Subject: Low robot for moving storage racks

Hello,

We make racking and small transport machines, and sell through dealers whose fitters work with hand tools. Their customers still push loaded racks by hand. We want a low driverless robot with two driven wheels that goes under a rack, lifts it, carries it and sets it down. We expect to sell 300 a year.

The racks exist. They are 1,350 mm square with 1,250 mm clear between the legs, and their underside is 330 mm above the floor. In it are four 45 mm centring holes on a rectangle of 346 x 432 mm, the long side in the direction of travel, with a code label in the middle. A loaded rack weighs up to 600 kg. Its centre of mass may lie 300 mm above the underside and 50 mm off the middle in any direction.

The robot must turn on the spot between the legs while the rack keeps its heading. It must also turn a rack by a quarter in 5 s. Lifting may take 10 s, and the rack must travel at least 25 mm off the floor. We need 1.5 m/s empty and 0.8 m/s loaded, 8 hours on one charge, and a recharge within 2 hours. Halls are at 0 to 40 °C, with code labels on dry concrete floors and edges of up to 5 mm. ISO 3691-4 applies. Dealers' workshop cranes lift 200 kg, so the robot may not weigh more.

Parts and labour should stay below €11,000 per robot, and tooling below €40,000 in all. We are a sheet-metal and machining shop. Our mill takes nothing longer than 600 mm, and our larger weldments come out true to about 1 mm.

Please send us a design.

Regards,
Product management

## Design

**What the rack asks for**

The rack weighs 600 x 9.81 = 5.9 kN. I aim for a robot of 172 kg, so the gross weight is 772 x 9.81 = 7.6 kN. I set the braking ramp at 1 m/s², which needs 772 N at the floor. The raised load's centre lies 664 above the floor (all sizes in mm).

**1. Grip that grows with the load**

Sprung drive wheels between fixed casters are the usual layout. The empty robot weighs only 1.7 kN, so the springs can press with perhaps 1.2 kN before the casters lose the floor. Braking the loaded robot would then need a friction of 772 / 1,200 = 0.64, and dry concrete gives about 0.6.

Instead, each side has a rocker with the drive wheel at one end and a caster at the other. Its pivot lies 130 behind the wheel axle and 190 ahead of the caster's swivel. Two front casters share a beam on a central pivot. The frame thus stands on three points, and the drive wheels carry about 45% of the loaded weight, 1.7 kN each. Braking then needs a friction of about 0.25, or 0.33 with the load 50 to the side.

**2. Pivots under an overhung wheel**

- The worst 50 offset puts at most 49% of the rack on one rear pivot: 2.9 kN, plus 0.4 from the robot and 0.4 from braking, so 3.7 kN.
- The wheel then carries about 2.35 kN, 80 outboard of the rocker: 2.35 x 80 = 190 N m of tilting moment.
- A steel pin of 20 runs through a fork with cheeks 56 apart. Two bronze bushes, 32 between centres, take the moment.
- All three pivots use the same pin, hub, bushes and fork.

**3. Wheel drives**

With an assumed rolling resistance of 2%, accelerating at 1 m/s² takes (772 + 151) / 2 x 0.0875 = 40 N m per wheel. A 750 W servo on a 14:1 right-angle gearbox gives 2.4 x 14 x 0.9 = 30 N m continuously and 90 at peak. At 3,000 rpm the 175 wheel runs at 1.96 m/s. The gearbox bears 5 kN radially. The motor lies lengthwise, because beside the wheel there is no width for it.

**4. A lift with an open middle**

One camera must see the floor label and another the rack's, so the centre stays free.

- A central screw would block both cameras.
- One screw set 100 off centre would load the guides with 6.4 x 100 = 640 N m. On bushes 100 apart and at a friction of 0.24, that drags 3.1 kN.
- Two 25 x 5 ball screws, 100 ahead of and behind the centre, push in line with the load. A hollow idler gear keeps them in step, and the floor camera looks through it.

Rack and moving parts need 6.4 kN. A load 50 to the side adds 2 x 5.9 x 50 / 100 x 0.24 = 1.4 kN of guide drag, so 7.8 kN in all. A 400 W servo through 25:1 is rated for 13 kN and lifts at 3,000 / 25 x 5 / 60 = 10 mm/s. With the load 50 ahead, one screw carries 3.2 + 1.5 = 4.7 kN, and its dynamic rating is 17 kN. Ball screws do not lock themselves. The motor's brake holds 1.5 x 25 = 37 N m at the screws against the load's 4.6.

**5. Accuracy without a machined frame**

The frame is only true to 1 mm, but the lift's screws, gears and guide posts need hundredths. One milled aluminium case, under 460 long, holds all of them and is screwed to the base. Each gearbox pad is faced after its rocker is welded. The two rocker forks sit on dowels placed by one jig, and shims close the electronics tray and the battery clamp between the side walls.

**6. Turning the rack**

A loaded rack has an inertia of about 600 x 2 x 1.35² / 12 = 182 kg m². Reaching 60 degrees/s in 1.5 s takes 127 N m. A slewing ring with a bore of 190 keeps the middle open. Its 126 teeth, a 22-tooth pinion and a second 400 W servo with a 25:1 gearbox give 1.27 x 143 x 0.85 = 154 N m. At the 300 N m peak the teeth push the gearbox shaft with 2 kN, and its bearings take 3.2.

**7. Mass and height**

- The 548 x 750 x 15 deck weighs 16 kg in aluminium and would weigh 46 in steel. Steel would take the robot to 202 kg, over the crane's limit.
- Four lugs on the frame take M10 eye bolts for that crane, once the covers are off.
- Four conical studs centre the rack. Their tips stand 313 above the floor, and the rubber mat that carries the rack 304.

**8. Processes for 300 a year**

- **Frame, rockers, brackets:** laser-cut steel, bent or welded. The base is 8 thick, the side walls 4, the rocker arms 15.
- **Covers and skirts:** vacuum-formed ABS. Injection moulds of this size would use up the tooling money. The shapes therefore have 1 degree of draft and rounded ledges.
- **Injection moulds:** only the tyre and the small corner lens, used four times, get one.
- **Pins, bushes, hubs:** turned.
- **Bought:** servos, gearboxes, ball screws, slewing ring, casters, battery, scanners, lidar, cameras, controls and bellows.

**9. Safety and power**

Two 270 degree scanners at opposite corners watch the surroundings, except for a blind wedge of about 12 degrees along each flank. Safety edges, two stop buttons and braked motors complete the chain. The safety controller allows full speed only with the lift down, and 1 m/s otherwise. In the blind wedges only the safety edges stop a turn. At 60 degrees/s the bumper corners, 551 from the centre, would come round at 0.58 m/s and run on by 29 before the wheels even brake. The safety controller therefore holds the robot's turns to 5 degrees/s, or 48 mm/s at the corners. I assume 0.05 s until the wheels brake, and then 1.5 rad/s², which the tyres can hold even when the rack turns along: 48 x 0.05 + 551 x 0.087² / (2 x 1.5) = 3.8, against about 5 that I expect an edge to yield after it closes. A quarter turn of the robot takes 18 s; the rack's own is the turntable's work and stays at 3 s. The battery holds 48 x 36 = 1,728 Wh. An average of 200 W for 8 hours needs 1,600. Charging at 25 A takes about 1.5 hours.

**10. Cables that follow the lift and the rockers**

Three leads rise 62 with the lift between its hard stops. Each stands in an upright U between a clip on the lift and a gland on the frame, level at half stroke. The 8 mm motor lead needs π x 52 + 62 / 2 = 194 between them and gets about 200. Each wheel motor's lead hangs in a slanting U that opens and closes as the rocker swings. Power to the wheels needs no moving contacts, and the deck needs no wires.

**Assembly**

1. Weld and coat the frame; fit forks and front beam.
2. Build the lift gearing in its case on the bench, with both nuts at one height; lower it over the camera tube.
3. Fit the lift cable plate, while the right side is still open.
4. Pin in the rockers; fit casters, guards and wheels.
5. Fit the lift plate with its turn drive and cable clips, then the slewing ring.
6. Fit battery, electronics and harness.
7. Fit skirts, scanners, covers, bellows and deck.

**Service**

- A wheel comes off by six screws from outside. Hex keys and spanners fit all screws and nuts, so the fitters' hand tools do.
- The main switch and fuses are reached through a window at the rear, even under a rack.
- The covers lift off only after deck and bellows. I accept this to keep their screws out of sight and the top closed.

**Check against the brief**

- **Under a 330 rack:** met, 17 clear over the studs.
- **Rack off the floor by 25:** met, 304 + 60 - 330 = 34.
- **Centring holes and labels:** met; studs of 42 enter the 45 holes, and both cameras see through the middle.
- **Turning within 1,250:** met, the bumper corners sweep 1,102, and the turntable turns back at the robot's 5 degrees/s to keep the rack's heading.
- **600 kg, 50 off centre:** drives, lift and stability are shown by calculation. The strength of the pivot pins, the rockers' welds and the base under their forks isn't; it must be worked out, with fatigue, before the load test. With the load 50 behind, the rack alone holds the frame down to (130 - 50) / 594 x 9.81 = 1.3 m/s², and the frame's own weight adds to that. If it does tip, the rockers' heels catch it.
- **Speed:** met, 1.96 m/s empty and 1 m/s loaded.
- **Lift in 10 s:** met, 6 s.
- **Quarter turn in 5 s:** met, 3 s.
- **8 hours:** missed once the battery ages. The robot shuts down with 5% left, so a new battery has a margin of under 3%, and one aged to 80% lasts only 1,728 x 0.95 x 0.8 / 200 = 6.6 hours. To last 8 hours even then, it must hold 1,600 / (0.95 x 0.8) = 2,105 Wh, which takes 44 Ah; that adds about 4 kg and, at the same width and height, 39 of length. It would then end 442 behind the centre, 28 beyond the back wall of the rear scanner's slot, and block that scanner's view. The charge relay, the charge bracket, the main switch, the fuse holder and their leads are in its way too. A battery of another shape or in two parts, and new places for whatever it still meets, have to be worked out. The 200 W is an estimate and 44 Ah leaves nothing above it, so the average must be measured before the size is fixed.
- **Recharge in 2 hours:** to be tested. A 25 A charger, which is not part of the robot, takes about 1.5 for 36 Ah, but 44 / 25 = 1.8 for 44 Ah. The slow end of the charge and the computer, which stays on in the dock, add to that. If it passes 2 hours, the charger needs more current, and the 30 A contacts and fuse must grow with it.
- **Edges of 5:** to be tested. Starting from rest against one, with the load 50 ahead, needs a friction of 0.55 to 0.6, which leaves no margin. Rolling on to it is easier, so when the wheels slip the computer backs the robot off by 150 and takes the edge at 0.25 m/s. That brings 772 x 0.25² / 2 = 24 J, of which the jolt takes about a tenth; raising the front casters' 2.9 kN by 5 needs 15. Should the run-up fail, the front casters need larger wheels.
- **0 to 40 °C:** to be tested. Near 0 °C the battery gives less and charges more slowly, so its maker's figures for that must go into its size and charging time.
- **200 kg:** met at about 172, or 176 with the larger battery, to be weighed.
- **Mill of 600:** met, the longest milled part is the gear case at 454. The deck (750) and the base (954) are only cut, drilled, reamed, counterbored and tapped.
- **ISO 3691-4:** to be assessed, above all for the scanners' blind wedges. The limit of 5 degrees/s rests on an assumed reaction time and an assumed yield of the safety edges, so it must be tested that they stop a turn before they are squeezed flat. The rack's own turn is not guarded yet: its corners, 955 from the centre, come round at 1 m/s, out of the edges' reach, and its legs cross the scanners' view. More sensors or a fenced turning place must be settled.
- **€11,000 and €40,000:** not costed; parts, labour and tools must be priced before release. Formed covers, laser-cut frame parts, common pivots and two like lift and turn motors serve these limits.

The model that follows still has the 36 Ah battery, and its control notes do not yet hold the turning limit or the run-up at edges. I will not release it until the larger battery has its room, those two have passed their tests, and the other open points above are settled.

design.py (build123d, millimetres) builds the pieces and their assembly, and ends with product, the parts list, where each made piece names the folder of its shop programs. Its other words: bodies: what moves as one, the first standing still; joins: how the copies of a body hold; joints: a tree, each at 0 in the pose drawn; stops: copies that meet at the end of a range; couples: gears, screws, belts and cables; rolls: how it runs on the floor; cables: drawn only; order: each copy with the way it comes from, and how far; show: about six seconds of the product at work; along: threaded on before the wire is fixed; slings: cloth or cord fast to two bodies; carries: the load of its use; yearly: how many are made in a year; spec: the ratings, loads, sizes and flows of such a product; drives: what moves each axis; tools: tool points with their payload. Part 1 of 4:

FILE: design.py
"""Lifting AMR with two driven wheels, 600 kg. The front is -y, the left side +x, the origin on the floor between the wheels."""
import math
from functools import cache

from build123d import *


# ---------------------------------------------------------------- covers
HALF_W, HALF_L, CORNER_R = 299, 483, 87  # at the lower edge
DRAFT = 1  # the walls lean in for the forming tool
WALL = 3
FLOOR_Z, LEDGE_Z, TOP_Z = 22, 228, 264
PLINTH_L, PLINTH_CHAMFER, FOOT_R = 391, 12, 2.5
LEDGE_R = 5  # the hot sheet must follow the tool round each ledge
SEAM, ARCH_R, TRIM_GAP = 10, 105.5, 0.4
FRONT_SLOT, REAR_SLOT = (100, 138), (145, 183)
# Back wall of each scanner slot: x, y, corner radius
FRONT_CORE = [(310, 80, 12), (310, -35, 100), (276, -240, 300), (247, -316, 40), (149, -414, 40), (-236, -414, 22), (-276, -240, 300), (-310, -35, 100), (-310, 80, 12)]
REAR_CORE = [(330, 80, 12), (330, -153, 12), (264, -153, 4), (264, -299, 40), (149, -414, 40), (-264, -414, 45), (-264, -153, 4), (-330, -153, 12), (-330, 80, 12)]
CEILING_LAP, CEILING_END = 6, (-114, -148)
HATCH_W, HATCH_L, HATCH_R = 268, 464, 184  # opening for the lift
TOP_SCREWS = [(side * 152, y) for side in (1, -1) for y in (-150, -340)]
SKIRT_SCREW_Z, SKIRT_SCREW_X, SKIRT_SCREW_Y, SKIRT_HOLE = 46, 195, (190, 204), 12
LENS_W, LENS_H, LENS_R, LENS_Z, LENS_LAP = 120, 19, 2.5, 70, 4
LAMP_L, LAMP_W, LAMP_AT, LAMP_SCREW, LAMP_HOLE = 58, 18, 70.5, 24, 2.7  # board behind each lens
PANEL_Y, PANEL_Z, PANEL_W, PANEL_H, PANEL_DEEP, PANEL_PITCH, PANEL_HOLE = -269, 170, 128, 32, 14, 30.5, 19.2
STOP_X, STOP_Z, STOP_HOLE = 152, (184, 205), 22.5  # IEC 60947-5-1 panel hole
SERVICE_X = (-152, -100)  # charge socket and brake release, across the middle from the rear button
SCANNER_AT, SCANNER_W, SCANNER_H, SCANNER_SCREW = (238, -424), 58, 82, 12
STAND_W, STAND_BACK, STAND_END, STAND_OPENING = 36, -35, -64, 40  # along the diagonal from the scanner's axis
HOLDER_SCREWS, HOLDER_JACKS, HOLDER_DROP = [(-54, 11), (-54, -11)], [(-49, 0), (-59, 0)], 22
LIDAR_Y, LIDAR_HOLE, LIDAR_Z, LIDAR_SCREW = -448, 47, 196, 16
LIDAR_POCKET = (82, 0.8)  # width and depth of the flat in the ledge
LIDAR_W, LIDAR_POST_Y, LIDAR_POST_SCREWS, LIDAR_DOWELS = 48, -409, [(-16, 177), (16, 177)], [(-16, 155), (16, 155)]
LIDAR_WAY_Z, LIDAR_WAY = 166, 18  # the lead and its M12 plug pass back through bracket and post, out of the cover's way
HOOD_W, HOOD_LEG, HOOD_Y, HOOD_Z = 43, 19, -413, 260
HOOD_SCREWS, HOOD_BLOCK_T = [(0, 217), (0, 208)], 12
BUMPER_Z, BUMPER_H, BUMPER_OUT, BUMPER_END = 19, 14, 15, 112  # it leads the stop buttons by 4
BUMPER_LEAD, LEAD_HOLE = (80, 28), 5  # behind the bumper
CHARGE_Z, CHARGE_W, CHARGE_H = 70, 100, 30
POWER_X, POWER_Y, POWER_Z, POWER_WINDOW = 118, 472, 78, (110, 70)  # panel of main switch and fuses, behind a window of the rear skirt
# On that panel: place along it, flange, body, screws
ISOLATOR, FUSE_BOX = (20, (64, 64), (44, 44), [(i * 26, j * 26) for i in (1, -1) for j in (1, -1)]), (-34, (36, 64), (28, 38), [(0, 26), (0, -26)])
POWER_FLANGE, POWER_BACK = 4, 32

# ---------------------------------------------------------------- chassis
THIN, SHEET, WEB, PLATE, SLAB = 2, 3, 4, 8, 15  # stock thicknesses
BASE_Z = FLOOR_Z + PLATE
BASE_INSET = 6
BAY_X, BAY_FRONT, BAY_REAR = 132, -245, 218  # inner faces of the lift bay
SIDE_FOOT, SIDE_END, SIDE_SILL, SIDE_TOP, CROSS_H = 253, 365, 150, 244, 110
UNIT_Y, UNIT_Z, UNIT_HOLES = 190, 200, (68, 30)  # drivers and switchgear on the side walls
TIE_Y, TIE_Z, TIE_SHIM = (315, 345), (167, 236), 1.5  # screws of the tray and the battery clamp, and the room left for a shim
LUG_Y, LUG = 292, (28, 26)  # lifting lugs; the eye turns 10 clear of the cover tab
CABLE_SLOT, CLINCH_HOLE, BATTERY_PAD, PAD_SQUEEZE = (70, 44), 5.4, (30, 60, 6), 2
STRIP_Z, STAY_SCREW = 223, 9  # screws over the window of each side wall
DRIVE_GLAND_X, DRIVE_PLATE_Y, GLAND_SCREW, BIG_GLAND_HOLE = (260, 228), (-75, -108), 15, 20.3
# Service loops of wheel motor and wheel encoder: cable, x of its gland on the frame, radius of its bends, z that its lower leg rises to
ROCKER_LOOPS = ((11, DRIVE_GLAND_X[0], 48, 155), (5, DRIVE_GLAND_X[1], 30, 160))
ROCKER_LOOP_Y = DRIVE_PLATE_Y[1] + SHEET + 28  # their bends end at the motor gland's mouth
LIFT_GLAND_Y, LIFT_GLAND_FOOT, GLAND_HOLE, GLAND_H = 60, 60, 16.3, 25
EDGE_TRIMS = ((0, 266), (215, 96))  # middle and length, between the cover tabs
ROCKER_X, PIVOT_Y, PIVOT_Z, ROCKER_SWING = 208, 130, 70, 3
BEAM_Y, BEAM_Z, BEAM_SWING = -315, 85, 3
SEAT_L, SEAT_W, SEAT_GAP, SEAT_FLOOR, SEAT_SCREWS = 100, 60, 56, 6, (39, 21)
GUSSET_L, GUSSET_H, GUSSET_GAP = 60, 44, 2
WELD_ROOM = 6  # round the doubler behind each rocker seat
PAD_T, PAD_FACED = 14, 47  # the gearbox pad is faced after welding, up to so far behind the axle
PAD_FORK_L, PAD_FORK_W, PAD_SLOT = 40, 50, SLAB + 1  # its fork round the rocker arm
DOWEL_D, DOWEL_L, DOWEL_HOLE, DOWEL_SLOT, SEAT_DOWEL_DEEP = 6, 16, 6.02, 8, 9  # one dowel of each pair locates, the other clocks in a slot
PIN_D, HUB_D, HUB_L, HUB_WEB, BUSH_D = 20, 40, 50, 31, 25
PIN_GROOVE = (18, 6.6)  # takes the set screw's tip
BUFFER_D, BUFFER_H = 20, 8
CASTER_X, CASTER_Y, CASTER_H, CASTER_R, TRAIL = 160, 320, 100, 37.5, 18
CASTER_PLATE, CASTER_SCREWS, CASTER_HOLE = (88, 72, 6), (35, 27), 136
TRAY_Z, TRAY_Y = 152, (-400, -264)
BATTERY_Y, BATTERY = 227, (256, 176, 190)
LAMP_PLUGS, FEED_PLUGS = [(x, -30) for x in (30, 10, -10, -30)], [(x, -5) for x in (30, 10, -10, -30)]
INLET_PLUG = (-25, 35)
BOARD_AT, BOARD_L, BOARD_W, BOARD_SCREWS = (30, -330), 90, 100, (40, 45)
STRAP_AT, STRAP_W, STRAP_T, STRAP_EYE, STRAP_TRAIL = (-100, -20), 12, 0.8, 8, (40, 55)  # earthing strap under the base, beside the track of the floor codes

# ---------------------------------------------------------------- wheels
WHEEL_R, WHEEL_W, WHEEL_X = 87.5, 50, 313  # x of the outer face
RIM_R, RIM_WEB, CAP_R, WHEEL_PCD = 73, 14, 49, 115
TREAD_T, FLANK_T = 7.5, 4  # the tyre wraps a raised band of the rim
PILOT_R, CAP_LIP, CAP_SEAT, CAP_T, CAP_RING = 51, 3, 72.4, 8, (70, 1.5)  # behind the hub cap
GUARD_R, GUARD_X, GUARD_W, GUARD_SCREW = 104, 310, 43, (277, 122)
GUARD_PLAY = (4.5, 12)  # beside and over the tyre, which moves 1.5 back and 9 up until its rocker meets steel
DRIVE_BOX, DRIVE_NECK, DRIVE_SCREW, DRIVE_RATIO = (90, 90, 86), 85, 32, 14
FLANGE_X, FLANGE_D, FLANGE_PCD = 283, 64, 48  # gearbox output
# Servo frames: square, length, pilot, bolt circle, screw, flange, shaft, shaft length
BIG_SERVO, SMALL_SERVO = (80, 140, 70, 90, 6, 10, 19, 35), (60, 117, 50, 70, 5, 8, 14, 30)

# ---------------------------------------------------------------- lift and turntable
STROKE, OVERTRAVEL = 60, 1
POST_X, POST_Y, POST_D, POST_FLOOR = 92, 182, 30, 10
SLEEVE_D, SLEEVE_BORE, SLEEVE_FLANGE, SLEEVE_PCD, GUIDE_TOP = 48, 36, 72, 60, 205
SLEEVE_HEAD, NIPPLE_Z = 30, 125
LIFT_Z, LIFT_T, LIFT_BORE, LIFT_BOSS = 226, 19, 120, (84, 224)
SCREW_Y, SCREW_D, LEAD, SCREW_TOP = 100, 25, 5, 218  # DIN 69051 ball screws 25 x 5, one ahead of the centre and one behind it
NUT_Z, NUT_D, NUT_L, NUT_FLANGE, NUT_FLATS, NUT_PCD = 100, 40, 51, (62, 10), 48, 51
CASE_H, CASE_ROOM, CASE_WAIST, CASE_SCREWS = 45, 26, 78, [(i * x, j * y) for i in (1, -1) for j in (1, -1) for x, y in ((67, 55), (72, 148))]
MODULE, GEAR_TEETH, IDLER_TEETH, PINION_TEETH, RING_TEETH, BACKLASH = 2.5, 36, 44, 22, 126, 0.1
LIFT_CENTRES, TURN_CENTRES = MODULE * GEAR_TEETH, MODULE * (PINION_TEETH + RING_TEETH) / 2
PLANET_RATIO, PLANET_L = 25, 70
# Planetary gearboxes: frame, pilot, its height, bolt circle, shoulder, its height, shaft, its height
LIFT_PLANET, TURN_PLANET = (60, 40, 3, 52, 17, 5, 14, 35), (70, 60, 19, 75, 20, 22, 16, 44.5)
JOURNAL, BEARING_SEAT, THRUST_SEAT, SCREW_WAY = 20.01, 41.98, 40.5, 30  # k5 and N7 for a bearing 6004 C3, room for a thrust bearing 51204
COLLAR_BORE, COLLAR_D, COLLAR_H = 20, 33, 6  # abutment of that thrust bearing's shaft washer
IDLER_HUB, IDLER_SEAT, IDLER_BORE, IDLER_WAY, IDLER_Z = 70.02, 90.02, 60, 85, 59  # m5 and H7 for a bearing 61814, whose thin outer ring is held by retaining compound
GEAR_Z, GEAR_W, GEAR_BORE, PINION_W = 39.5, 14, 15, 23
RING_BORE, RING_SPLIT, RING_H, RING_STEP, RING_PCD = 190, 240, 25, 5, (214, 276)
TABLE_D, TABLE_BORE, TABLE_T = 360, 160, 11
SWITCH_X, SWITCH_SCREWS, HOME_ANGLE = 50, [(68, -12), (68, 12)], 135
LIMIT_GAP, LIMIT_LEAD, HOME_GAP = 1.5, 2, 0.75  # each gap is set by the switch's thread and lock nut
LIMIT_SLOT = (18.4, 12.4)  # sets a switch's height by 3 each way
PILLAR_AT, PILLAR_H, APRON_GAP = (121, 148), 35, 2  # under the bellows plate, and its gap round the turntable
PANE_D, PANE_PCD = 166, 146
TUBE_HOLE, TUBE_FLANGE, TUBE_PCD, TUBE_WALL, TUBE_GAP, TUBE_TOP = 68, (89, 4), 79, 2, 1, 82  # the floor camera's tube, and its gap in the idler
GLASS_D, GLASS_T, GLASS_Z, GREASE_ANGLE = 62, 3, 23.5, 210
CAMERA_W, CAMERA_Z, CAMERA_SCREWS = 70, (100, 205), [(58, -16), (58, 16)]
# Service loops of turn motor, turn encoder and home switch: cable, x of its clip on the lift, x of its gland on the frame, side of the clip's screw
LIFT_LOOPS = ((8, -38, -58, -1), (5, -70, -88, -1), (4, -116, -118, 1))
LOOP_Z = 162  # centre of their bends, with the lift down
SHELF_Y, SHELF_Z, SHELF_W = 33, 130, 30  # the glands stand on it
HANGER_X, HANGER_Y, HANGER_W, HANGER_FOOT, HANGER_PLAY = -77, 141, 90, 25, 0.4
HANGER_SCREWS, HANGER_DOWELS = ([(HANGER_X + dx, HANGER_Y - 15) for dx in (x, -x)] for x in (32, 17))
CLIP_Z, CLIP_W, CLIP_WALL, CLIP_TAB, CLIP_REACH = 120, 9, 2, 1.2, 13

# ---------------------------------------------------------------- deck
DECK_W, DECK_L, DECK_CORNER, DECK_BORE, DECK_T, MAT_T = 548, 750, 53, 128, 15, 3
DECK_PITCH, DECK_HOLE, DECK_SINK, STUD_AT, STUD_D, STUD_H = 121, 15, 9, (173, 216), 42, 9
STUD_SHANK, STUD_KEY = 14, 5
FOLDS, FOLD_INSET, FOLD_DEEP, CUFF_W, CUFF_T = 4, 1.5, 16, 22, 1

CASE_TOP = BASE_Z + CASE_H
RING_Z = LIFT_Z + LIFT_T
TABLE_Z = RING_Z + RING_STEP + RING_H
DECK_Z = TABLE_Z + TABLE_T
APRON_Z = RING_Z + PILLAR_H
POST_TOP = GUIDE_TOP + STROKE + OVERTRAVEL
PAD_Z = WHEEL_R + DRIVE_BOX[2] / 2
LEAD_IN = 0.5
LEAN = math.tan(math.radians(DRAFT))
PITCH = {3: 0.5, 4: 0.7, 5: 0.8, 6: 1, 8: 1.25, 10: 1.5}
CLEAR = {3: 3.4, 4: 4.5, 5: 5.5, 6: 6.6, 8: 9, 10: 11}
UP, DOWN = (Align.CENTER, Align.CENTER, Align.MIN), (Align.CENTER, Align.CENTER, Align.MAX)
SIDES, HERE, FLIP = (1, -1), Pos(), Rot(180, 0, 0)


# ================================================================ patterns and features
def grid(x, y, at=(0, 0)):
    return [(at[0] + i * x, at[1] + j * y) for i in SIDES for j in SIDES]


def circle(pcd, count, start=0, at=(0, 0)):
    return [(at[0] + pcd / 2 * math.cos(a), at[1] + pcd / 2 * math.sin(a)) for a in (math.radians(start + 360 * k / count) for k in range(count))]


def level(z, down=False):
    """A face at height z that looks up, or down; x stays x."""
    return Plane((0, 0, z), x_dir=(1, 0, 0), z_dir=(0, 0, -1 if down else 1))


def holes(plane, points, d, depth):
    with Locations(*[plane.location * Pos(*p) for p in points]):
        Cylinder(d / 2, depth, align=DOWN, mode=Mode.SUBTRACT)


def blind_taps(plane, points, d, depth):
    holes(plane, points, d, depth)
    holes(plane, points, d - PITCH[d], depth + 3 * PITCH[d])


def lead_ins(plane, points, d):
    with Locations(*[plane.location * Pos(*p) for p in points]):
        Cone(d / 2 - LEAD_IN, d / 2 + LEAD_IN, 2 * LEAD_IN, align=DOWN, mode=Mode.SUBTRACT)


def countersinks(plane, points, d, depth):
    """For ISO 10642 heads."""
    holes(plane, points, CLEAR[d], depth)
    with Locations(*[plane.location * Pos(*p) for p in points]):
        Cone(d / 2, 1.12 * d, 0.62 * d, align=DOWN, mode=Mode.SUBTRACT)


def dowel_seats(plane, points, depth):
    """A hole for the first dowel, and a slot toward it, along x, for the second."""
    holes(plane, points[:1], DOWEL_HOLE, depth)
    with BuildSketch(plane) as slot:
        with Locations(points[1]):
            SlotOverall(DOWEL_SLOT, DOWEL_HOLE)
    extrude(slot.sketch, -depth, mode=Mode.SUBTRACT)


def outline(corners):
    """A polygon from x, y and, where given, the corner's radius."""
    if sum(a[0] * b[1] - a[1] * b[0] for a, b in zip(corners, corners[1:] + corners[:1])) < 0:
        corners = corners[::-1]
    with BuildSketch() as s:
        Polygon(*[c[:2] for c in corners], align=None)
        for x, y, *r in corners:
            if r and r[0]:
                fillet(s.vertices().sort_by_distance((x, y, 0))[0], r[0])
    return s.sketch.face()


def bent(path, t):
    """The section of a bent sheet: the metal lies left of the path, and the inner radius is t."""
    ways = [(Vector(*b) - Vector(*a)).normalized() for a, b in zip(path, path[1:])]
    near, far = [], []
    for p, a, b in zip(path, ways[:1] + ways, ways + ways[-1:]):
        turn = a.cross(b).Z
        shift = Vector(-a.Y - b.Y, a.X + b.X) * (t / (1 + a.dot(b)))
        radii = (0, 0) if abs(turn) < 1e-6 else (2 * t, t) if turn > 0 else (t, 2 * t)
        near.append((*p, radii[0]))
        far.append((p[0] + shift.X, p[1] + shift.Y, radii[1]))
    return outline(near + far[::-1])


def turned(profile):
    """The half section of a round piece, as radius and z."""
    return Plane.XZ * outline(profile)


def teeth(count):
    """Involute spur teeth of 20 degrees, one of them on +x."""
    pitch, angle = MODULE * count / 2, math.radians(20)
    base, tip, root = pitch * math.cos(angle), pitch + MODULE, pitch - 1.25 * MODULE
    start = max(base, root + 0.3 * MODULE)

    def half(r):
        a = math.acos(base / r)
        return (math.pi * MODULE / 2 - BACKLASH) / (2 * pitch) + math.tan(angle) - angle - math.tan(a) + a

    flank = [(r, half(r)) for r in (start, (start + tip) / 2, tip)]
    foot = (root, min(flank[0][1] + 0.3 * MODULE / root, 0.95 * math.pi / count))
    edges = []
    for k in range(count):
        def at(r, a, way=1):
            turn = 2 * math.pi * k / count + way * a
            return Vector(r * math.cos(turn), r * math.sin(turn))
        for way in SIDES:
            edges.append(Edge.make_three_point_arc(*[at(*p, way) for p in flank]))
            edges.append(Edge.make_three_point_arc(at(*flank[0], way), at(root + 0.3 * (start - root), flank[0][1] + 0.095 * MODULE / root, way), at(*foot, way)))
        edges.append(Edge.make_three_point_arc(at(*flank[2], -1), at(tip, 0), at(*flank[2])))
        edges.append(Edge.make_three_point_arc(at(*foot), at(root, math.pi / count), at(root, 2 * math.pi / count - foot[1])))
    face = Face(Wire(edges))
    return face if face.normal_at().Z > 0 else -face


def aim(at, way, across=None):
    return Location(Plane(at, x_dir=across, z_dir=way))


def lean_in(z):
    return (z - FLOOR_Z) * LEAN


def on_front(x, z):
    """On the outside of the end wall, z pointing out."""
    return aim((x, lean_in(z) - HALF_L, z), (0, -1, LEAN), (1, 0, 0))


def on_side(side, y, z):
    return aim((side * (HALF_W - lean_in(z)), y, z), (side, 0, LEAN), (0, side, 0))


def on_corner(side):
    """At the centre of a corner's arc, x pointing out along the diagonal."""
    return Pos(side * (HALF_W - CORNER_R), CORNER_R - HALF_L, LENS_Z) * Rot(0, 0, -90 + 45 * side)


def skirt_screws(end):
    return [*[on_front(side * SKIRT_SCREW_X, SKIRT_SCREW_Z) for side in SIDES], *[on_side(side, -SKIRT_SCREW_Y[end], SKIRT_SCREW_Z) for side in SIDES]]


ENDS = (Rot(0, 0, 0), Rot(0, 0, 180))  # the rear covers are drawn like the front ones, and turned round
SLOTS, CORES = (FRONT_SLOT, REAR_SLOT), (FRONT_CORE, REAR_CORE)
SCANNER_PLACE = Pos(*SCANNER_AT) * Rot(0, 0, -45)
SCANNER_Z = [slot[1] - 2 - SCANNER_H for slot in SLOTS]
POSTS = grid(POST_X, POST_Y)
CASTERS = [(ROCKER_X, CASTER_Y), (-ROCKER_X, CASTER_Y), (CASTER_X, BEAM_Y), (-CASTER_X, BEAM_Y)]
DECK_SCREWS = [(i * DECK_PITCH, j * DECK_PITCH) for i in SIDES for j in (-1, 0, 1)]
PANEL_HOLES = [((k - 1.5) * PANEL_PITCH, 0) for k in range(4)]
ROCKER_RISE, BEAM_RISE = (math.tan(math.radians(swing)) for swing in (ROCKER_SWING, BEAM_SWING))
BUFFER_TOP = BASE_Z + BUFFER_H
TOE_REACH, HEEL_REACH, BEAM_HEEL = 74, 115, 82  # from each pivot to the far edge of its buffer
SPUR_REACH, ROCKER_LIMIT = 49, 4  # steel meets steel at that angle: the spur on the base, or the heel on the doubler
GUSSET_Y = (PIVOT_Y - SEAT_W / 2 - GUSSET_GAP - PLATE / 2, BAY_REAR + PLATE / 2)
DOUBLER_X, DOUBLER_Y = (BAY_X + WEB + WELD_ROOM, ROCKER_X + SEAT_L / 2), (PIVOT_Y + SEAT_W / 2 + WELD_ROOM, BAY_REAR)
BUFFERS = [*[(side * ROCKER_X, PIVOT_Y + way * (reach - BUFFER_D / 2)) for side in SIDES for way, reach in ((-1, TOE_REACH), (1, HEEL_REACH))],
           *[(side * (BEAM_HEEL - BUFFER_D / 2), BEAM_Y) for side in SIDES]]
SEAT_DOWELS, PAD_DOWELS = ([(side * x, 0) for side in SIDES] for x in (SEAT_SCREWS[0], DRIVE_SCREW))
BASE_DOWELS = [(side * ROCKER_X + x, PIVOT_Y) for side in SIDES for x, y in SEAT_DOWELS]
GUARD_SCREWS = grid(*GUARD_SCREW)
CHARGE_SCREWS = [(side * 35, 432) for side in SIDES]
SPEAKER_AT, RADIO_AT, RELAY_AT, RESISTOR_AT, COMPUTER_AT, SAFETY_AT = (0, -443), (-120, -430), (-120, 430), (115, -430), (-75, -333), (104, -333)
RESISTOR_SCREWS = [(RESISTOR_AT[0] + side * 48, RESISTOR_AT[1]) for side in SIDES]
RELAY_SCREWS = [(RELAY_AT[0] + side * 36, RELAY_AT[1]) for side in SIDES]
SPEAKER_SCREWS = [(SPEAKER_AT[0] + side * 38, SPEAKER_AT[1]) for side in SIDES]
RADIO_SCREWS = [(RADIO_AT[0] + side * 48, RADIO_AT[1]) for side in SIDES]
COMPUTER_SCREWS = grid(35, 60, COMPUTER_AT)
SAFETY_SCREWS = [(SAFETY_AT[0], SAFETY_AT[1] + side * 60) for side in SIDES]
LOWERING_AT, LOWERING_HOLES = (103, -28), [(0, side * 41) for side in SIDES]  # beside the gear case, behind the left wall's window
LOWERING_SCREWS = [(LOWERING_AT[0] + x, LOWERING_AT[1] + y) for x, y in LOWERING_HOLES]
UNIT_SCREWS = SPEAKER_SCREWS + RADIO_SCREWS + RELAY_SCREWS + RESISTOR_SCREWS + LOWERING_SCREWS
TUBE_SCREWS = circle(TUBE_PCD, 3)
POWER_FEET = [(POWER_X + side * 45, POWER_Y - 20) for side in SIDES]
BASE_M4 = UNIT_SCREWS + TUBE_SCREWS + [STRAP_AT]
BASE_M5 = GUARD_SCREWS + CHARGE_SCREWS + POWER_FEET
BASE_M6 = BUFFERS + CASE_SCREWS
BASE_M8 = [q for side in SIDES for q in grid(*SEAT_SCREWS, (side * ROCKER_X, PIVOT_Y))]


# ================================================================ covers
def plan(inset, z, half_l=HALF_L, wider=0):
    """The body seen from above at height z."""
    inset += lean_in(z)
    with BuildSketch() as s:
        RectangleRounded(2 * (HALF_W + wider - inset), 2 * (half_l - inset), CORNER_R - inset)
    return s.sketch.face()


def hull(inset, z0, z1):
    with BuildPart() as p:
        extrude(level(z0) * plan(inset, z0), z1 - z0, taper=DRAFT)
    return p.part


def core_plan(end, inset):
    with BuildSketch() as s:
        add(outline(CORES[end]))
        if inset:
            offset(amount=-inset)
    return s.sketch.face()


def stepped(step, z, height, inset, z0, edge=0):
    """The hull up to a rounded ledge at z, and above it only what lies inside the step's outline."""
    with BuildPart() as low:
        add(hull(inset, z0, z))
        fillet(low.edges().group_by(Axis.Z)[-1], LEDGE_R - inset)
    with BuildSketch(level(z)) as sole:
        add(step)
        offset(amount=FOOT_R + inset + 0.5)
    with BuildPart() as p:
        extrude(level(z) * step, height, taper=DRAFT)
        if edge:
            chamfer(p.edges().group_by(Axis.Z)[-1], edge)
        extrude(sole.sketch, -LEDGE_R - 1)
        fillet(p.faces().filter_by(Plane.XY).sort_by(Axis.Z)[1].inner_wires()[0].edges(), FOOT_R + inset)
        add(hull(inset, z0, TOP_Z + 10), mode=Mode.INTERSECT)
        add(low.part)
    return p.part


@cache
def cover_body(inset, z0):
    z = LEDGE_Z - inset
    return stepped(plan(inset, z, PLINTH_L, 0.5), z, TOP_Z - LEDGE_Z, inset, z0, PLINTH_CHAMFER - 0.6 * inset)


@cache
def skirt_body(end, inset, z0):
    low, high = SLOTS[end]
    return stepped(core_plan(end, inset), low - inset, high - low + 12, inset, z0)


def arch():
    """The wheel opening seen from the side, as y and z."""
    with BuildSketch() as s:
        with Locations((0, WHEEL_R - ARCH_R)):
            SlotCenterToCenter(2 * ARCH_R, 2 * ARCH_R, rotation=90)
    return s.sketch.face()


def window(w, h, r):
    with BuildSketch() as s:
        RectangleRounded(w, h, r)
    return s.sketch.face()


def hatch():
    with BuildSketch() as s:
        RectangleRounded(HATCH_W, HATCH_L, 40)
        Circle(HATCH_R)
    return s.sketch.face()


def lidar_hole():
    with BuildSketch() as s:
        with Locations((0, LIDAR_Y)):
            Circle(LIDAR_HOLE / 2)
        with Locations((0, HOOD_Y - 8)):
            RectangleRounded(HOOD_LEG + 5, 20, 2.5)
    return s.sketch.face()


def lidar_pocket():
    with BuildSketch() as s:
        add(outline([(side * LIDAR_POCKET[0] / 2, y, 5.5) for side, y in ((1, -HALF_L - 4), (1, -PLINTH_L), (-1, -PLINTH_L), (-1, -HALF_L - 4))]))
    return s.sketch.face()


def scanner_opening():
    """For the scanner, and behind it for its holder."""
    with BuildSketch() as s:
        RectangleRounded(SCANNER_W + 3, SCANNER_W + 3, 5.5)
        with Locations((STAND_END / 2 - 1, 0)):
            RectangleRounded(2 - STAND_END, STAND_OPENING, 5.5)
    return SCANNER_PLACE * s.sketch.face()


def cover(end):
    z0 = SLOTS[end][1]
    with BuildPart() as p:
        add(cover_body(0, z0))
        add(cover_body(WALL, z0 - 5), mode=Mode.SUBTRACT)
        split(bisect_by=Plane.XZ.offset(SEAM / 2))
        extrude(Plane.YZ * arch(), HALF_W + 5, both=True, mode=Mode.SUBTRACT)
        extrude(level(TOP_Z) * hatch(), WALL + 1, both=True, mode=Mode.SUBTRACT)
        holes(level(TOP_Z), TOP_SCREWS, SKIRT_HOLE, WALL + 1)
        holes(Plane(on_front(STOP_X, STOP_Z[end])), [(0, 0, 1)], STOP_HOLE, WALL + 2)
        if end == 0:
            extrude(level(LEDGE_Z) * lidar_hole(), WALL + 1, both=True, mode=Mode.SUBTRACT)
            extrude(level(LEDGE_Z) * lidar_pocket(), LIDAR_POCKET[1], both=True, mode=Mode.SUBTRACT)
            extrude(Plane.YZ.offset(HALF_W) * Pos(PANEL_Y, PANEL_Z) * window(PANEL_W, PANEL_H, 3), 10, both=True, mode=Mode.SUBTRACT)
        else:
            for x in SERVICE_X:
                holes(Plane(on_front(x, STOP_Z[end])), [(0, 0, 1)], STOP_HOLE, WALL + 2)
    return p.part


def skirt(end):
    low, high = SLOTS[end]
    with BuildPart() as p:
        add(skirt_body(end, 0, FLOOR_Z))
        add(skirt_body(end, WALL, FLOOR_Z - 5), mode=Mode.SUBTRACT)
        split(bisect_by=level(high - TRIM_GAP), keep=Keep.BOTTOM)
        split(bisect_by=Plane.XZ.offset(SEAM / 2))
        extrude(Plane.YZ * arch(), HALF_W + 5, both=True, mode=Mode.SUBTRACT)
        extrude(Pos(0, 0, low) * scanner_opening(), WALL + 1, both=True, mode=Mode.SUBTRACT)
        for side in SIDES:
            extrude(on_corner(side) * (Plane.YZ.offset(CORNER_R / 2) * window(LENS_W, LENS_H, LENS_R)), CORNER_R, mode=Mode.SUBTRACT)
        for place in skirt_screws(end):
            holes(Plane(place), [(0, 0, 1)], SKIRT_HOLE, WALL + 2)
        holes(Plane(on_front(*BUMPER_LEAD)), [(0, 0, 1)], LEAD_HOLE, WALL + 2)
        if end == 1:
            extrude(Plane.XZ.offset(HALF_L) * Pos(0, CHARGE_Z) * window(CHARGE_W + 4, CHARGE_H + 4, 5), 10, both=True, mode=Mode.SUBTRACT)
            extrude(Plane.XZ.offset(HALF_L) * Pos(-POWER_X, POWER_Z) * window(*POWER_WINDOW, 5), 10, both=True, mode=Mode.SUBTRACT)
    return p.part


def ceiling(end):
    """Closes the cover's underside over the scanner slot, and laps the skirt's edge."""
    with BuildPart() as p:
        with BuildSketch():
            add(plan(WALL + 0.02, SLOTS[end][1] + WALL))
            add(core_plan(end, CEILING_LAP), mode=Mode.SUBTRACT)
            split(bisect_by=Plane.XZ.offset(-CEILING_END[end]))
            if end == 0:  # the cover lifts off past the lidar, whose bracket shuts this notch
                with Locations((0, LIDAR_Y + 15)):
                    RectangleRounded(LIDAR_W + 6, LIDAR_W + 34, 2, mode=Mode.SUBTRACT)
        extrude(amount=WALL)
    return p.part


def make_front_cover():
    return cover(0)


def make_rear_cover():
    return cover(1)


def make_front_skirt():
    return skirt(0)


def make_rear_skirt():
    return skirt(1)


def make_front_slot_ceiling():
    return ceiling(0)


def make_rear_slot_ceiling():
    return ceiling(1)


def make_cover_boss():
    """Bonded behind each screw hole of skirts and covers, so that the head lies sunk and the deck turns over it."""
    with BuildPart() as p:
        with BuildSketch():
            Circle(13)
            Circle(CLEAR[5] / 2, mode=Mode.SUBTRACT)
        extrude(amount=WALL)
    return p.part


def make_stop_backing():
    """Bonded behind the front stop button, where the wall is widest"""
    return ring(STOP_HOLE + 0.5, 70, 0, WALL)


def make_seam_trim():
    """Drawn as x and z; it fills the seam from the arch up to the lift opening."""
    low, knee, deep = WHEEL_R + ARCH_R, TOP_Z - PLINTH_CHAMFER, 8
    x0, x1 = HALF_W - lean_in(low), HALF_W - lean_in(knee)
    with BuildPart() as p:
        extrude(outline([(x0, low), (x1, knee), (x1 - PLINTH_CHAMFER, TOP_Z), (HATCH_R, TOP_Z), (HATCH_R, TOP_Z - deep),
                         (x1 - PLINTH_CHAMFER - 3, TOP_Z - deep, 3), (x1 - deep, knee - 3, 3), (x0 - deep, low)]), SEAM)
    return p.part


def make_control_pod():
    with BuildPart() as p:
        extrude(window(PANEL_W + 12, PANEL_H + 12, 6), -PANEL_DEEP)
        extrude(window(PANEL_W, PANEL_H, 3.5), WALL - PANEL_DEEP, mode=Mode.SUBTRACT)
        holes(level(0), PANEL_HOLES, PANEL_HOLE, PANEL_DEEP)
    return p.part


def corner_stock(inset):
    """The hull in a corner's own frame."""
    return on_corner(1).inverse() * hull(inset, FLOOR_Z, FRONT_SLOT[0])


def make_corner_lens():
    """Flush in its window, with a flange bonded behind the wall and two bosses for the lamp board."""
    board, back, draft = Plane.YZ.offset(LAMP_AT + 1.6), Plane.YZ.offset(50), 0.6
    with BuildPart() as hollow:
        extrude(back * window(LENS_W - 7, LENS_H - 4, 1.5), CORNER_R - 50, taper=draft)
        add(corner_stock(2.5), mode=Mode.INTERSECT)
    with BuildPart() as p:
        extrude(back * window(LENS_W + 2 * LENS_LAP, LENS_H + 2 * LENS_LAP, 4), CORNER_R - 50, taper=-draft)
        add(corner_stock(WALL + 0.05), mode=Mode.INTERSECT)
        extrude(back * window(LENS_W - 0.2, LENS_H - 0.1, LENS_R), CORNER_R - 50, taper=draft)
        add(corner_stock(0), mode=Mode.INTERSECT)
        add([corner_stock(WALL + 2), hollow.part], mode=Mode.SUBTRACT)
        for r, deep, taper, mode in ((2.3, 9.2, -draft, Mode.ADD), (0.88, 8.4, draft, Mode.SUBTRACT)):
            with BuildSketch(board):
                with GridLocations(2 * LAMP_SCREW, 0, 2, 1):
                    Circle(r)
            extrude(amount=deep, taper=taper, mode=mode)
    return p.part


def make_lamp_board():
    with BuildPart() as p:
        extrude(window(LAMP_L, LAMP_W, 1.5), 1.6)
        holes(level(1.6), [(side * LAMP_SCREW, 0) for side in SIDES], LAMP_HOLE, 1.6)
    return p.part


def make_sensor_hood():
    """Origin on top of the roof's back edge; the leg goes down through the ledge."""
    reach, drop = HOOD_Y - LIDAR_Y + HOOD_W / 2, HOOD_Z - HOOD_SCREWS[1][1] + 7
    with BuildPart() as p:
        extrude(Plane.YZ * bent([(0, -drop), (0, 0), (-reach / 2, 0)], SHEET), HOOD_LEG / 2, both=True)
        with BuildSketch():
            SlotOverall(2 * reach, HOOD_W, rotation=90)
            split(bisect_by=Plane.XZ.offset(2 * SHEET + 1))
        extrude(amount=-SHEET)
        holes(Plane.XZ.offset(SHEET), [(x, z - HOOD_Z) for x, z in HOOD_SCREWS], 4, SHEET)
    return p.part


def make_hood_block():
    """Bonded under the ledge to carry the hood; drawn as x and z from the lidar's foot."""
    above = LEDGE_Z - WALL - LIDAR_Z
    with BuildPart() as p:
        extrude(outline([(-32, above), (-16, 2, 4), (16, 2, 4), (32, above)]), HOOD_BLOCK_T)
        holes(level(HOOD_BLOCK_T), [(x, z - LIDAR_Z) for x, z in HOOD_SCREWS], CLEAR[4], HOOD_BLOCK_T)
    return p.part


LIDAR_POST_FACE = Plane.XZ.offset(-LIDAR_POST_Y)


def make_lidar_bracket():
    """A channel, dowelled to its post on the frame; the lower leg lies flush in the slot's ceiling."""
    front, low, feet = LIDAR_Y - LIDAR_W / 2, FRONT_SLOT[1], [(side * LIDAR_SCREW, LIDAR_Y) for side in SIDES]
    with BuildPart() as p:
        extrude(Plane.YZ * bent([(front, low), (LIDAR_POST_Y, low), (LIDAR_POST_Y, LIDAR_Z), (front, LIDAR_Z)], WEB), LIDAR_W / 2, both=True)
        holes(level(LIDAR_Z), feet, CLEAR[4], WEB)
        holes(level(low + WEB), feet, 8, WEB)  # for the key
        holes(level(LIDAR_Z), [(0, LIDAR_Y)], 20, WEB)  # for the plug
        holes(LIDAR_POST_FACE.offset(WEB), LIDAR_POST_SCREWS, CLEAR[5], WEB)
        holes(LIDAR_POST_FACE.offset(WEB), LIDAR_DOWELS, DOWEL_HOLE, WEB)
        holes(LIDAR_POST_FACE.offset(WEB), [(0, LIDAR_WAY_Z)], LIDAR_WAY, WEB)
    return p.part


def make_lidar_post():
    """Drawn as x and z."""
    top = LIDAR_Z - 2 * WEB
    with BuildPart() as p:
        extrude(outline([(-LIDAR_W / 2, BASE_Z), (LIDAR_W / 2, BASE_Z), (LIDAR_W / 2, top, 4), (-LIDAR_W / 2, top, 4)]), PLATE)
        holes(level(PLATE), LIDAR_POST_SCREWS, 5, PLATE)
        holes(level(PLATE), LIDAR_DOWELS, DOWEL_D, PLATE)
        holes(level(PLATE), [(0, LIDAR_WAY_Z)], LIDAR_WAY, PLATE)
    return p.part


# ================================================================ frame
def make_base_plate():
    with BuildPart() as p:
        with BuildSketch():
            add(plan(BASE_INSET, FLOOR_Z))
            with GridLocations(2 * WHEEL_X, 0, 2, 1):
                RectangleRounded(2 * (WHEEL_W + 7), 156, 10, mode=Mode.SUBTRACT)
            with Locations(*CASTERS):
                Circle(CASTER_HOLE / 2, mode=Mode.SUBTRACT)
            with Locations(*[end * Pos(BUMPER_LEAD[0], -HALF_L) for end in ENDS]):
                SlotOverall(56, 14, rotation=90, mode=Mode.SUBTRACT)  # bumper leads
            Circle(TUBE_HOLE / 2, mode=Mode.SUBTRACT)  # floor camera
            with Locations(*[(side * ROCKER_X, -160) for side in SIDES]):
                RectangleRounded(52, 140, 10, mode=Mode.SUBTRACT)  # the drive motors dip and cool here
            with Locations((0, BATTERY_Y + BATTERY[1] / 2)):
                RectangleRounded(190, 120, 20, mode=Mode.SUBTRACT)
            with Locations(SPEAKER_AT):
                Circle(5, mode=Mode.SUBTRACT)
                with PolarLocations(19, 6):
                    Circle(5, mode=Mode.SUBTRACT)
        extrude(amount=PLATE)
        for d, points in ((4, BASE_M4), (5, BASE_M5), (6, BASE_M6), (8, BASE_M8), (DOWEL_D, BASE_DOWELS)):
            holes(level(PLATE), points, d, PLATE)
    return p.part


def make_gusset():
    """Between base and side wall, ahead of each rocker seat and in line with the rear cross wall; its corner clears their weld."""
    with BuildPart() as p:
        extrude(outline([(5, 0), (GUSSET_L, 0), (GUSSET_L, 10), (10, GUSSET_H), (0, GUSSET_H), (0, 5)]), PLATE)
    return p.part


def make_base_doubler():
    """Welded all round. It leads the rocker seat's moment back to the cross wall, and is the heel's hard stop."""
    with BuildPart() as p:
        extrude(window(DOUBLER_X[1] - DOUBLER_X[0], DOUBLER_Y[1] - DOUBLER_Y[0], 4), PLATE)
    return p.part


def make_lifting_lug():
    """Takes an eye bolt DIN 580 M10 (collar 25, eye 45) when the covers are off; origin on the side wall."""
    with BuildPart() as p:
        extrude(outline([(0, -LUG[1] / 2), (LUG[0], -LUG[1] / 2, 4), (LUG[0], LUG[1] / 2, 4), (0, LUG[1] / 2)]), SLAB)
        holes(level(SLAB), [(LUG[0] / 2, 0)], 10, SLAB)
    return p.part


def make_nose_bar():
    with BuildPart() as p:
        extrude(outline([(-SEAT_L / 2, -SEAT_W / 2, 3), (BAY_FRONT - PLATE - BEAM_Y, -SEAT_W / 2), (BAY_FRONT - PLATE - BEAM_Y, SEAT_W / 2), (-SEAT_L / 2, SEAT_W / 2, 3)]), SLAB)
        holes(level(SLAB), grid(*SEAT_SCREWS), 8, SLAB)
    return p.part


STRIP_Y = (STAY_SCREW, -DRIVE_PLATE_Y[0] - GLAND_SCREW, -DRIVE_PLATE_Y[0] + GLAND_SCREW)
WALL_TAPS = [q for end in SIDES for q in (*grid(*UNIT_HOLES, (end * UNIT_Y, UNIT_Z - BASE_Z)), *[(end * UNIT_Y, UNIT_Z - BASE_Z + side * UNIT_HOLES[1]) for side in SIDES],
                                           *[(end * y, STRIP_Z - BASE_Z) for y in STRIP_Y], (end * LIFT_GLAND_Y, LIFT_GLAND_FOOT - BASE_Z))]
TAB_Z = TOP_Z - 2 * WALL
TIE_MIDDLE = sum(TIE_Y) / 2
CABLE_SLOT_AT = (TIE_Y[0], sum(TIE_Z) / 2)


def make_side_wall():
    """Origin at the foot of its inner face; alike at both ends, so that it serves on either side."""
    sill, top, lip = SIDE_SILL - BASE_Z, SIDE_TOP - BASE_Z, TAB_Z - BASE_Z
    half = [(SIDE_FOOT, 0), (SIDE_FOOT, sill, 15), (SIDE_END, sill, 8), (SIDE_END, top, 4)]
    tab_x = TOP_SCREWS[0][0] - BAY_X
    with BuildPart() as p:
        with BuildSketch(Plane.YZ):
            add(outline(half + [(-y, *rest) for y, *rest in half[::-1]]))
            with Locations((0, 112)):
                RectangleRounded(190, 140, 25, mode=Mode.SUBTRACT)
            for end in SIDES:
                with Locations((end * 175, 80)):
                    RectangleRounded(90, 70, 20, mode=Mode.SUBTRACT)
                with Locations((end * CABLE_SLOT_AT[0], CABLE_SLOT_AT[1] - BASE_Z)):
                    SlotOverall(*CABLE_SLOT, mode=Mode.SUBTRACT)
        extrude(amount=WEB)
        for y in {end * y for x, y in TOP_SCREWS for end in SIDES}:
            extrude(Plane.XZ.offset(y) * bent([(tab_x + 12, lip), (0, lip), (0, top)], WEB), 15, both=True)
            holes(level(lip), [(tab_x, -y)], 4, WEB)
        holes(Plane.YZ.offset(WEB), WALL_TAPS, 4, WEB)
        holes(Plane.YZ.offset(WEB), [(end * y, z - BASE_Z) for end in SIDES for y in TIE_Y for z in TIE_Z], CLEAR[4], WEB)
    return p.part


def make_cross_wall():
    with BuildPart() as p:
        with BuildSketch():
            Rectangle(2 * BAY_X, CROSS_H)
            with GridLocations(150, 0, 2, 1):
                SlotOverall(60, 40, mode=Mode.SUBTRACT)
        extrude(amount=PLATE)
    return p.part


def make_cover_tab():
    """Origin at the screw, on the face that the skirt's boss lies against; z points out of the robot."""
    low = BASE_Z - SKIRT_SCREW_Z
    with BuildPart() as p:
        extrude(Plane.YZ * bent([(10, 0), (low, 0), (low + 24 * LEAN, -24)], WEB), 12, both=True)
        holes(level(0), [(0, 0)], 4, WEB)
    return p.part


STAND_TOP = [slot[0] - WEB for slot in SLOTS]


def scanner_stand(end):
    """Its top lies under an opening in the skirt's ledge, so that the scanner is fitted and levelled from above."""
    high = STAND_TOP[end] - BASE_Z
    with BuildPart() as p:
        extrude(Plane.XZ * bent([(STAND_END, high - WEB), (STAND_BACK - WEB, high - WEB), (STAND_BACK - WEB, 0), (0, 0)], WEB), STAND_W / 2, both=True)
        holes(level(high), HOLDER_SCREWS, 4, WEB)
    return p.part


def make_front_scanner_stand():
    return scanner_stand(0)


def make_rear_scanner_stand():
    return scanner_stand(1)


def make_scanner_holder():
    """Origin on the scanner's axis, level with the stand. Two set screws tilt it fore and aft; its two screws rock it sideways over them."""
    back = -SCANNER_W / 2
    with BuildPart() as p:
        extrude(Plane.XZ * bent([(back, -HOLDER_DROP - 7), (back, SHEET), (STAND_END, SHEET)], SHEET), STAND_W / 2, both=True)
        holes(level(SHEET), HOLDER_SCREWS, CLEAR[4], SHEET)
        holes(level(SHEET), HOLDER_JACKS, 4, SHEET)
        holes(Plane.YZ.offset(back), [(side * SCANNER_SCREW, -HOLDER_DROP) for side in SIDES], CLEAR[4], SHEET)
    return p.part


def make_tie_shim():
    """Dropped over two loosened screws, in the thickness that the welded frame asks for; origin between them."""
    half = (TIE_Y[1] - TIE_Y[0]) / 2
    with BuildPart() as p:
        with BuildSketch():
            RectangleRounded(2 * half + 20, 16, 2)
            with Locations(*[(side * half, -6) for side in SIDES]):
                SlotCenterToCenter(12, CLEAR[4], rotation=90, mode=Mode.SUBTRACT)
        extrude(amount=TIE_SHIM)
    return p.part


def channel(y0, y1, z, screw_z):
    """A channel between the side walls, with its underside on z = 0 and room for a shim on the right."""
    high, half = screw_z - z + 7, BAY_X
    with BuildPart() as p:
        extrude(Plane.XZ.offset(-y1) * bent([(TIE_SHIM - half, high), (TIE_SHIM - half, 0), (half, 0), (half, high)], THIN), y1 - y0)
        holes(Plane.YZ.offset(half), [(math.copysign(y, y0), screw_z - z) for y in TIE_Y], CLINCH_HOLE, 2 * half)
    return p.part

def make_electronics_tray():
    with BuildPart() as p:
        add(channel(*TRAY_Y, TRAY_Z, TIE_Z[0]))
        holes(level(THIN), COMPUTER_SCREWS + SAFETY_SCREWS, CLINCH_HOLE, THIN)
        holes(level(THIN), grid(*BOARD_SCREWS, BOARD_AT), 4.2, THIN)  # self-clinching M3 standoffs
    return p.part


CLAMP_Z = BASE_Z + BATTERY[2] + BATTERY_PAD[2] - PAD_SQUEEZE


def make_battery_clamp():
    """It presses on the battery through two foam pads, squeezed by a third."""
    return channel(TIE_Y[0] - 15, TIE_Y[1] + 15, CLAMP_Z, TIE_Z[1])


CHARGE_BACK = 460


def make_charge_bracket():
    """Its short leg stops the battery, its long leg carries the charge contacts."""
    front, high = BATTERY_Y + BATTERY[1] + 0.5, CHARGE_Z - BASE_Z
    with BuildPart() as p:
        extrude(Plane.YZ * bent([(front, 28), (front, 0), (CHARGE_BACK, 0), (CHARGE_BACK, high + 16)], SHEET), CHARGE_W / 2, both=True)
        holes(level(SHEET), CHARGE_SCREWS, CLEAR[5], SHEET)
        holes(Plane.XZ.offset(SHEET - CHARGE_BACK), [(side * 40, high) for side in SIDES], CLEAR[4], SHEET)
        holes(Plane.XZ.offset(SHEET - CHARGE_BACK), [(0, high)], 20, SHEET)
    return p.part


POWER_FACE = Plane((POWER_X, POWER_Y, POWER_Z), x_dir=(1, 0, 0), z_dir=(0, 1, 0))
POWER_TAPS = [(at + x, y) for at, flange, body, screws in (ISOLATOR, FUSE_BOX) for x, y in screws]


def make_switch_panel():
    """Stands on the base, so that the battery's leads stay on the frame when the skirt comes off; it laps the skirt's window."""
    wide, high = (size + 14 for size in POWER_WINDOW)
    with BuildPart() as p:
        extrude(Plane.YZ.offset(POWER_X) * bent([(POWER_FEET[0][1] - 12, BASE_Z), (POWER_Y, BASE_Z), (POWER_Y, POWER_Z + high / 2)], SHEET), wide / 2, both=True)
        for at, flange, body, screws in (ISOLATOR, FUSE_BOX):
            extrude(POWER_FACE * Pos(at, 0) * window(body[0] + 1, body[1] + 1, 6), -SHEET, mode=Mode.SUBTRACT)
        holes(POWER_FACE, POWER_TAPS, 4, SHEET)
        holes(level(BASE_Z + SHEET), POWER_FEET, CLEAR[5], SHEET)
    return p.part


CAMERA_TAPS = [(side * 18, z + way * 25) for z, way in zip(CAMERA_Z, SIDES) for side in SIDES]


def make_camera_bracket():
    with BuildPart() as p:
        extrude(Plane.XZ * bent([(CAMERA_W / 2, CAMERA_Z[1] - CASE_TOP - 10), (CAMERA_W / 2, 0), (70, 0)], WEB), 28, both=True)
        holes(level(WEB), CAMERA_SCREWS, CLEAR[5], WEB)
        holes(Plane.YZ.offset(CAMERA_W / 2 + WEB), [(y, z - CASE_TOP) for y, z in CAMERA_TAPS], CLEAR[4], WEB)
    return p.part


def make_drive_cable_plate():
    """Holds the fixed end of a rocker's cable loops; origin on the side wall, between its screws. Turned over, it serves on the right."""
    leg, reach = DRIVE_PLATE_Y[1] - DRIVE_PLATE_Y[0], [x - BAY_X - WEB for x in DRIVE_GLAND_X]
    with BuildPart() as p:
        extrude(bent([(0, GLAND_SCREW + 8), (0, leg), (reach[0] + 16, leg)], SHEET), 15, both=True)
        for x, d in zip(reach, (BIG_GLAND_HOLE, GLAND_HOLE)):
            holes(Plane.XZ.offset(-leg), [(x, 0)], d, SHEET)
        holes(Plane.YZ.offset(SHEET), [(side * GLAND_SCREW, 0) for side in SIDES], CLEAR[4], SHEET)
    return p.part


LIFT_GLANDS = [(gland_x, SHELF_Y) for d, clip_x, gland_x, side in LIFT_LOOPS]
HANGER_FACE = Plane.XZ.offset(-HANGER_Y)
CLIP_SCREWS = [(clip_x + side * (d / 2 + CLIP_REACH), CLIP_Z) for d, clip_x, gland_x, side in LIFT_LOOPS]


def make_lift_cable_plate():
    """Lies across the right wall's window. Its shelf reaches in and holds the fixed ends of the lift's cable loops upright."""
    back, root, tip = -BAY_X - WEB - SHEET, SHELF_Z + 2 * SHEET, LIFT_GLANDS[0][0] + SHELF_W / 2
    y0, y1, low, high = LIFT_GLAND_Y - 8, LIFT_GLAND_Y + 8, LIFT_GLAND_FOOT - 8, STRIP_Z + 8
    front, relief = SHELF_Y - SHELF_W / 2, y0 - SHELF_Y - SHELF_W / 2
    with BuildPart() as p:
        with BuildSketch(Plane.YZ.offset(back)):
            add(outline([(front, root), (y0, root), (y0, low, 4), (y1, low, 4), (y1, high, 4), (front, high, 4)]))
            with Locations((y0 - relief / 2, root)):
                Circle(relief / 2, mode=Mode.SUBTRACT)
        extrude(amount=SHEET)
        extrude(Plane.XZ.offset(-SHELF_Y) * bent([(back, root), (back, SHELF_Z - SHEET), (tip, SHELF_Z - SHEET)], SHEET), SHELF_W / 2, both=True)
        holes(level(SHELF_Z), LIFT_GLANDS, GLAND_HOLE, SHEET)
        holes(Plane.YZ.offset(back + SHEET), [(LIFT_GLAND_Y, z) for z in (STRIP_Z, LIFT_GLAND_FOOT)], CLEAR[4], SHEET)
    return p.part


def make_cable_hanger():
    """Hangs under the lift plate and carries the moving ends of those loops, each in a clip."""
    back = HANGER_Y + SHEET
    with BuildPart() as p:
        extrude(Plane.YZ.offset(HANGER_X) * bent([(back, CLIP_Z - 7), (back, LIFT_Z), (HANGER_Y - HANGER_FOOT, LIFT_Z)], SHEET), HANGER_W / 2, both=True)
        holes(level(LIFT_Z), HANGER_SCREWS, CLEAR[4], SHEET)
        holes(level(LIFT_Z), HANGER_DOWELS, DOWEL_D + HANGER_PLAY, SHEET)
        holes(HANGER_FACE, CLIP_SCREWS, 4, SHEET)
    return p.part


def make_power_board():
    with BuildPart() as p:
        extrude(window(BOARD_L, BOARD_W, 3), 1.6)
        holes(level(1.6), grid(*BOARD_SCREWS), 3.2, 1.6)
    return p.part


# ================================================================ suspension
def make_pivot_seat():
    """A fork with both eyes reamed in line along x."""
    pin = PIVOT_Z - BASE_Z
    with BuildPart() as p:
        Box(SEAT_L, SEAT_W, SEAT_W, align=UP)
        with Locations((0, 0, SEAT_FLOOR)):
            Box(SEAT_GAP, SEAT_W, SEAT_W, align=UP, mode=Mode.SUBTRACT)
        holes(Plane.YZ.offset(SEAT_L / 2), [(0, pin)], PIN_D, SEAT_L)
        lead_ins(Plane.YZ.offset(SEAT_L / 2), [(0, pin)], PIN_D)
        holes(level(SEAT_W), grid(*SEAT_SCREWS), CLEAR[8], SEAT_W)
        holes(level(SEAT_W), [(SEAT_SCREWS[0], 0)], 6, SEAT_W - pin)
        dowel_seats(level(0, True), SEAT_DOWELS, SEAT_DOWEL_DEEP)
    return p.part


def make_pivot_pin():
    r, (neck, wide), at = (PIN_D - 0.02) / 2, PIN_GROOVE, SEAT_SCREWS[0] - SEAT_L / 2
    with BuildPart() as p:
        revolve(turned([(0, -SEAT_L), (r - 1, -SEAT_L), (r, 1 - SEAT_L), (r, at - wide / 2), (neck / 2, at - wide / 2), (neck / 2, at + wide / 2), (r, at + wide / 2),
                        (r, 0), (12.5, 0), (12.5, 3.5), (12, 4), (0, 4)]), Axis.Z)
    return p.part


def bush(bore, outside, length, flange, thick):
    """Flanged, 0.08 tight in its seat, which closes the bore by about 0.05; the seat's mouth is z = 0. The room between two bushes is packed with grease."""
    a, b = bore / 2, outside / 2 + 0.04
    with BuildPart() as p:
        revolve(turned([(a, -length), (b - 0.5, -length), (b, 0.5 - length), (b, 0), (flange / 2, 0), (flange / 2, thick), (a + 0.5, thick), (a, thick - 0.5)]), Axis.Z)
    return p.part


def make_pivot_bush():
    return bush(PIN_D + 0.1, BUSH_D, 18, 32, (SEAT_GAP - HUB_L) / 2 - 0.2)


def make_pivot_hub():
    a, b, h = BUSH_D / 2, HUB_D / 2, HUB_L / 2
    with BuildPart() as p:
        revolve(turned([(a, -h), (b, -h), (b, h - 1), (b - 1, h), (a, h)]), Axis.Z)
    return p.part


def make_rocker_arm():
    """Drawn as y and z from the pivot: over the gearbox in front, down to a toe and a heel on the buffers, and up on to the caster."""
    nose, tail, tip, end = PAD_Z + PAD_T - PIVOT_Z, CASTER_H + PLATE - PIVOT_Z, -PIVOT_Y - 38, CASTER_Y - PIVOT_Y + 30
    toe, heel = (BUFFER_TOP + reach * ROCKER_RISE - PIVOT_Z for reach in (TOE_REACH, HEEL_REACH))
    spur = BASE_Z + SPUR_REACH * math.tan(math.radians(ROCKER_LIMIT)) - PIVOT_Z
    under = [(tip, nose), (-TOE_REACH - 4, nose, 6), (-TOE_REACH - 4, toe, 2), (-SPUR_REACH - 2, toe, 3), (-SPUR_REACH - 2, spur, 2), (-39, spur, 2), (-33, -HUB_WEB, 6), (30, -HUB_WEB, 8),
             (39, heel, 4), (HEEL_REACH + 5, heel, 2), (HEEL_REACH + 5, 10, 15), (140, tail, 6), (end, tail)]
    over = [(end, tail + 12, 4), (126, 68, 30), (15, 36, 30), (-45, 128, 25), (-82, 128, 25), (tip, nose + 12, 4)]
    with BuildPart() as p:
        extrude(outline(under + over), SLAB)
        holes(level(SLAB), [(0, 0)], HUB_D + 0.3, SLAB)
        holes(level(SLAB), [(76, 14)], 40, SLAB)
    return p.part


def make_caster_beam():
    """Drawn as x and z from the pivot."""
    tail, heel, end = CASTER_H + PLATE - BEAM_Z, BUFFER_TOP + BEAM_HEEL * BEAM_RISE - BEAM_Z, CASTER_X + 30
    half = [(48, -HUB_WEB, 8), (58, heel, 3), (86, heel, 3), (96, tail, 12), (end, tail), (end, tail + 10, 4), (100, 48, 60)]
    with BuildPart() as p:
        extrude(outline(half + [(-x, *rest) for x, *rest in half[::-1]]), SLAB)
        holes(level(SLAB), [(0, 0)], HUB_D + 0.3, SLAB)
    return p.part


def pad_plan():
    x, y = DRIVE_BOX[0] / 2, DRIVE_BOX[1] / 2
    half = [(x, -y, 8), (x, y, 8), (PAD_FORK_W / 2, y + PAD_FORK_L, 4), (PAD_SLOT / 2, y + PAD_FORK_L, 1), (PAD_SLOT / 2, y, 2)]
    return outline(half + [(-a, *rest) for a, *rest in half[::-1]])


def make_gearbox_pad():
    """Its fork leads the wheel's overhang into the arm's neck. On each side one fillet of 10 runs along the top, round the fork's end and back underneath."""
    with BuildPart() as p:
        extrude(level(PAD_T) * pad_plan(), -SLAB)
        with Locations((0, PAD_FACED)):
            Box(2 * DRIVE_BOX[0], 2 * DRIVE_BOX[1], SLAB, align=(Align.CENTER, Align.MAX, Align.MAX), mode=Mode.SUBTRACT)
        holes(level(PAD_T), grid(DRIVE_SCREW, DRIVE_SCREW), CLEAR[8], PAD_T)
        holes(level(PAD_T), PAD_DOWELS, DOWEL_D, PAD_T)
    return p.part


def make_caster_pad():
    with BuildPart() as p:
        extrude(window(*CASTER_PLATE[:2], 9), PLATE)
        holes(level(PLATE), grid(*CASTER_SCREWS), 8, PLATE)
    return p.part


# ================================================================ wheels: z along the axle, the outer face at z = 0
HUB_FACE = FLANGE_X - WHEEL_X


TYRE_SEAT = [(RIM_R, 0), (RIM_R, -FLANK_T), (WHEEL_R - TREAD_T - 1, -FLANK_T), (WHEEL_R - TREAD_T, -FLANK_T - 1)]
TYRE_SEAT += [(r, -WHEEL_W - z) for r, z in TYRE_SEAT[::-1]]
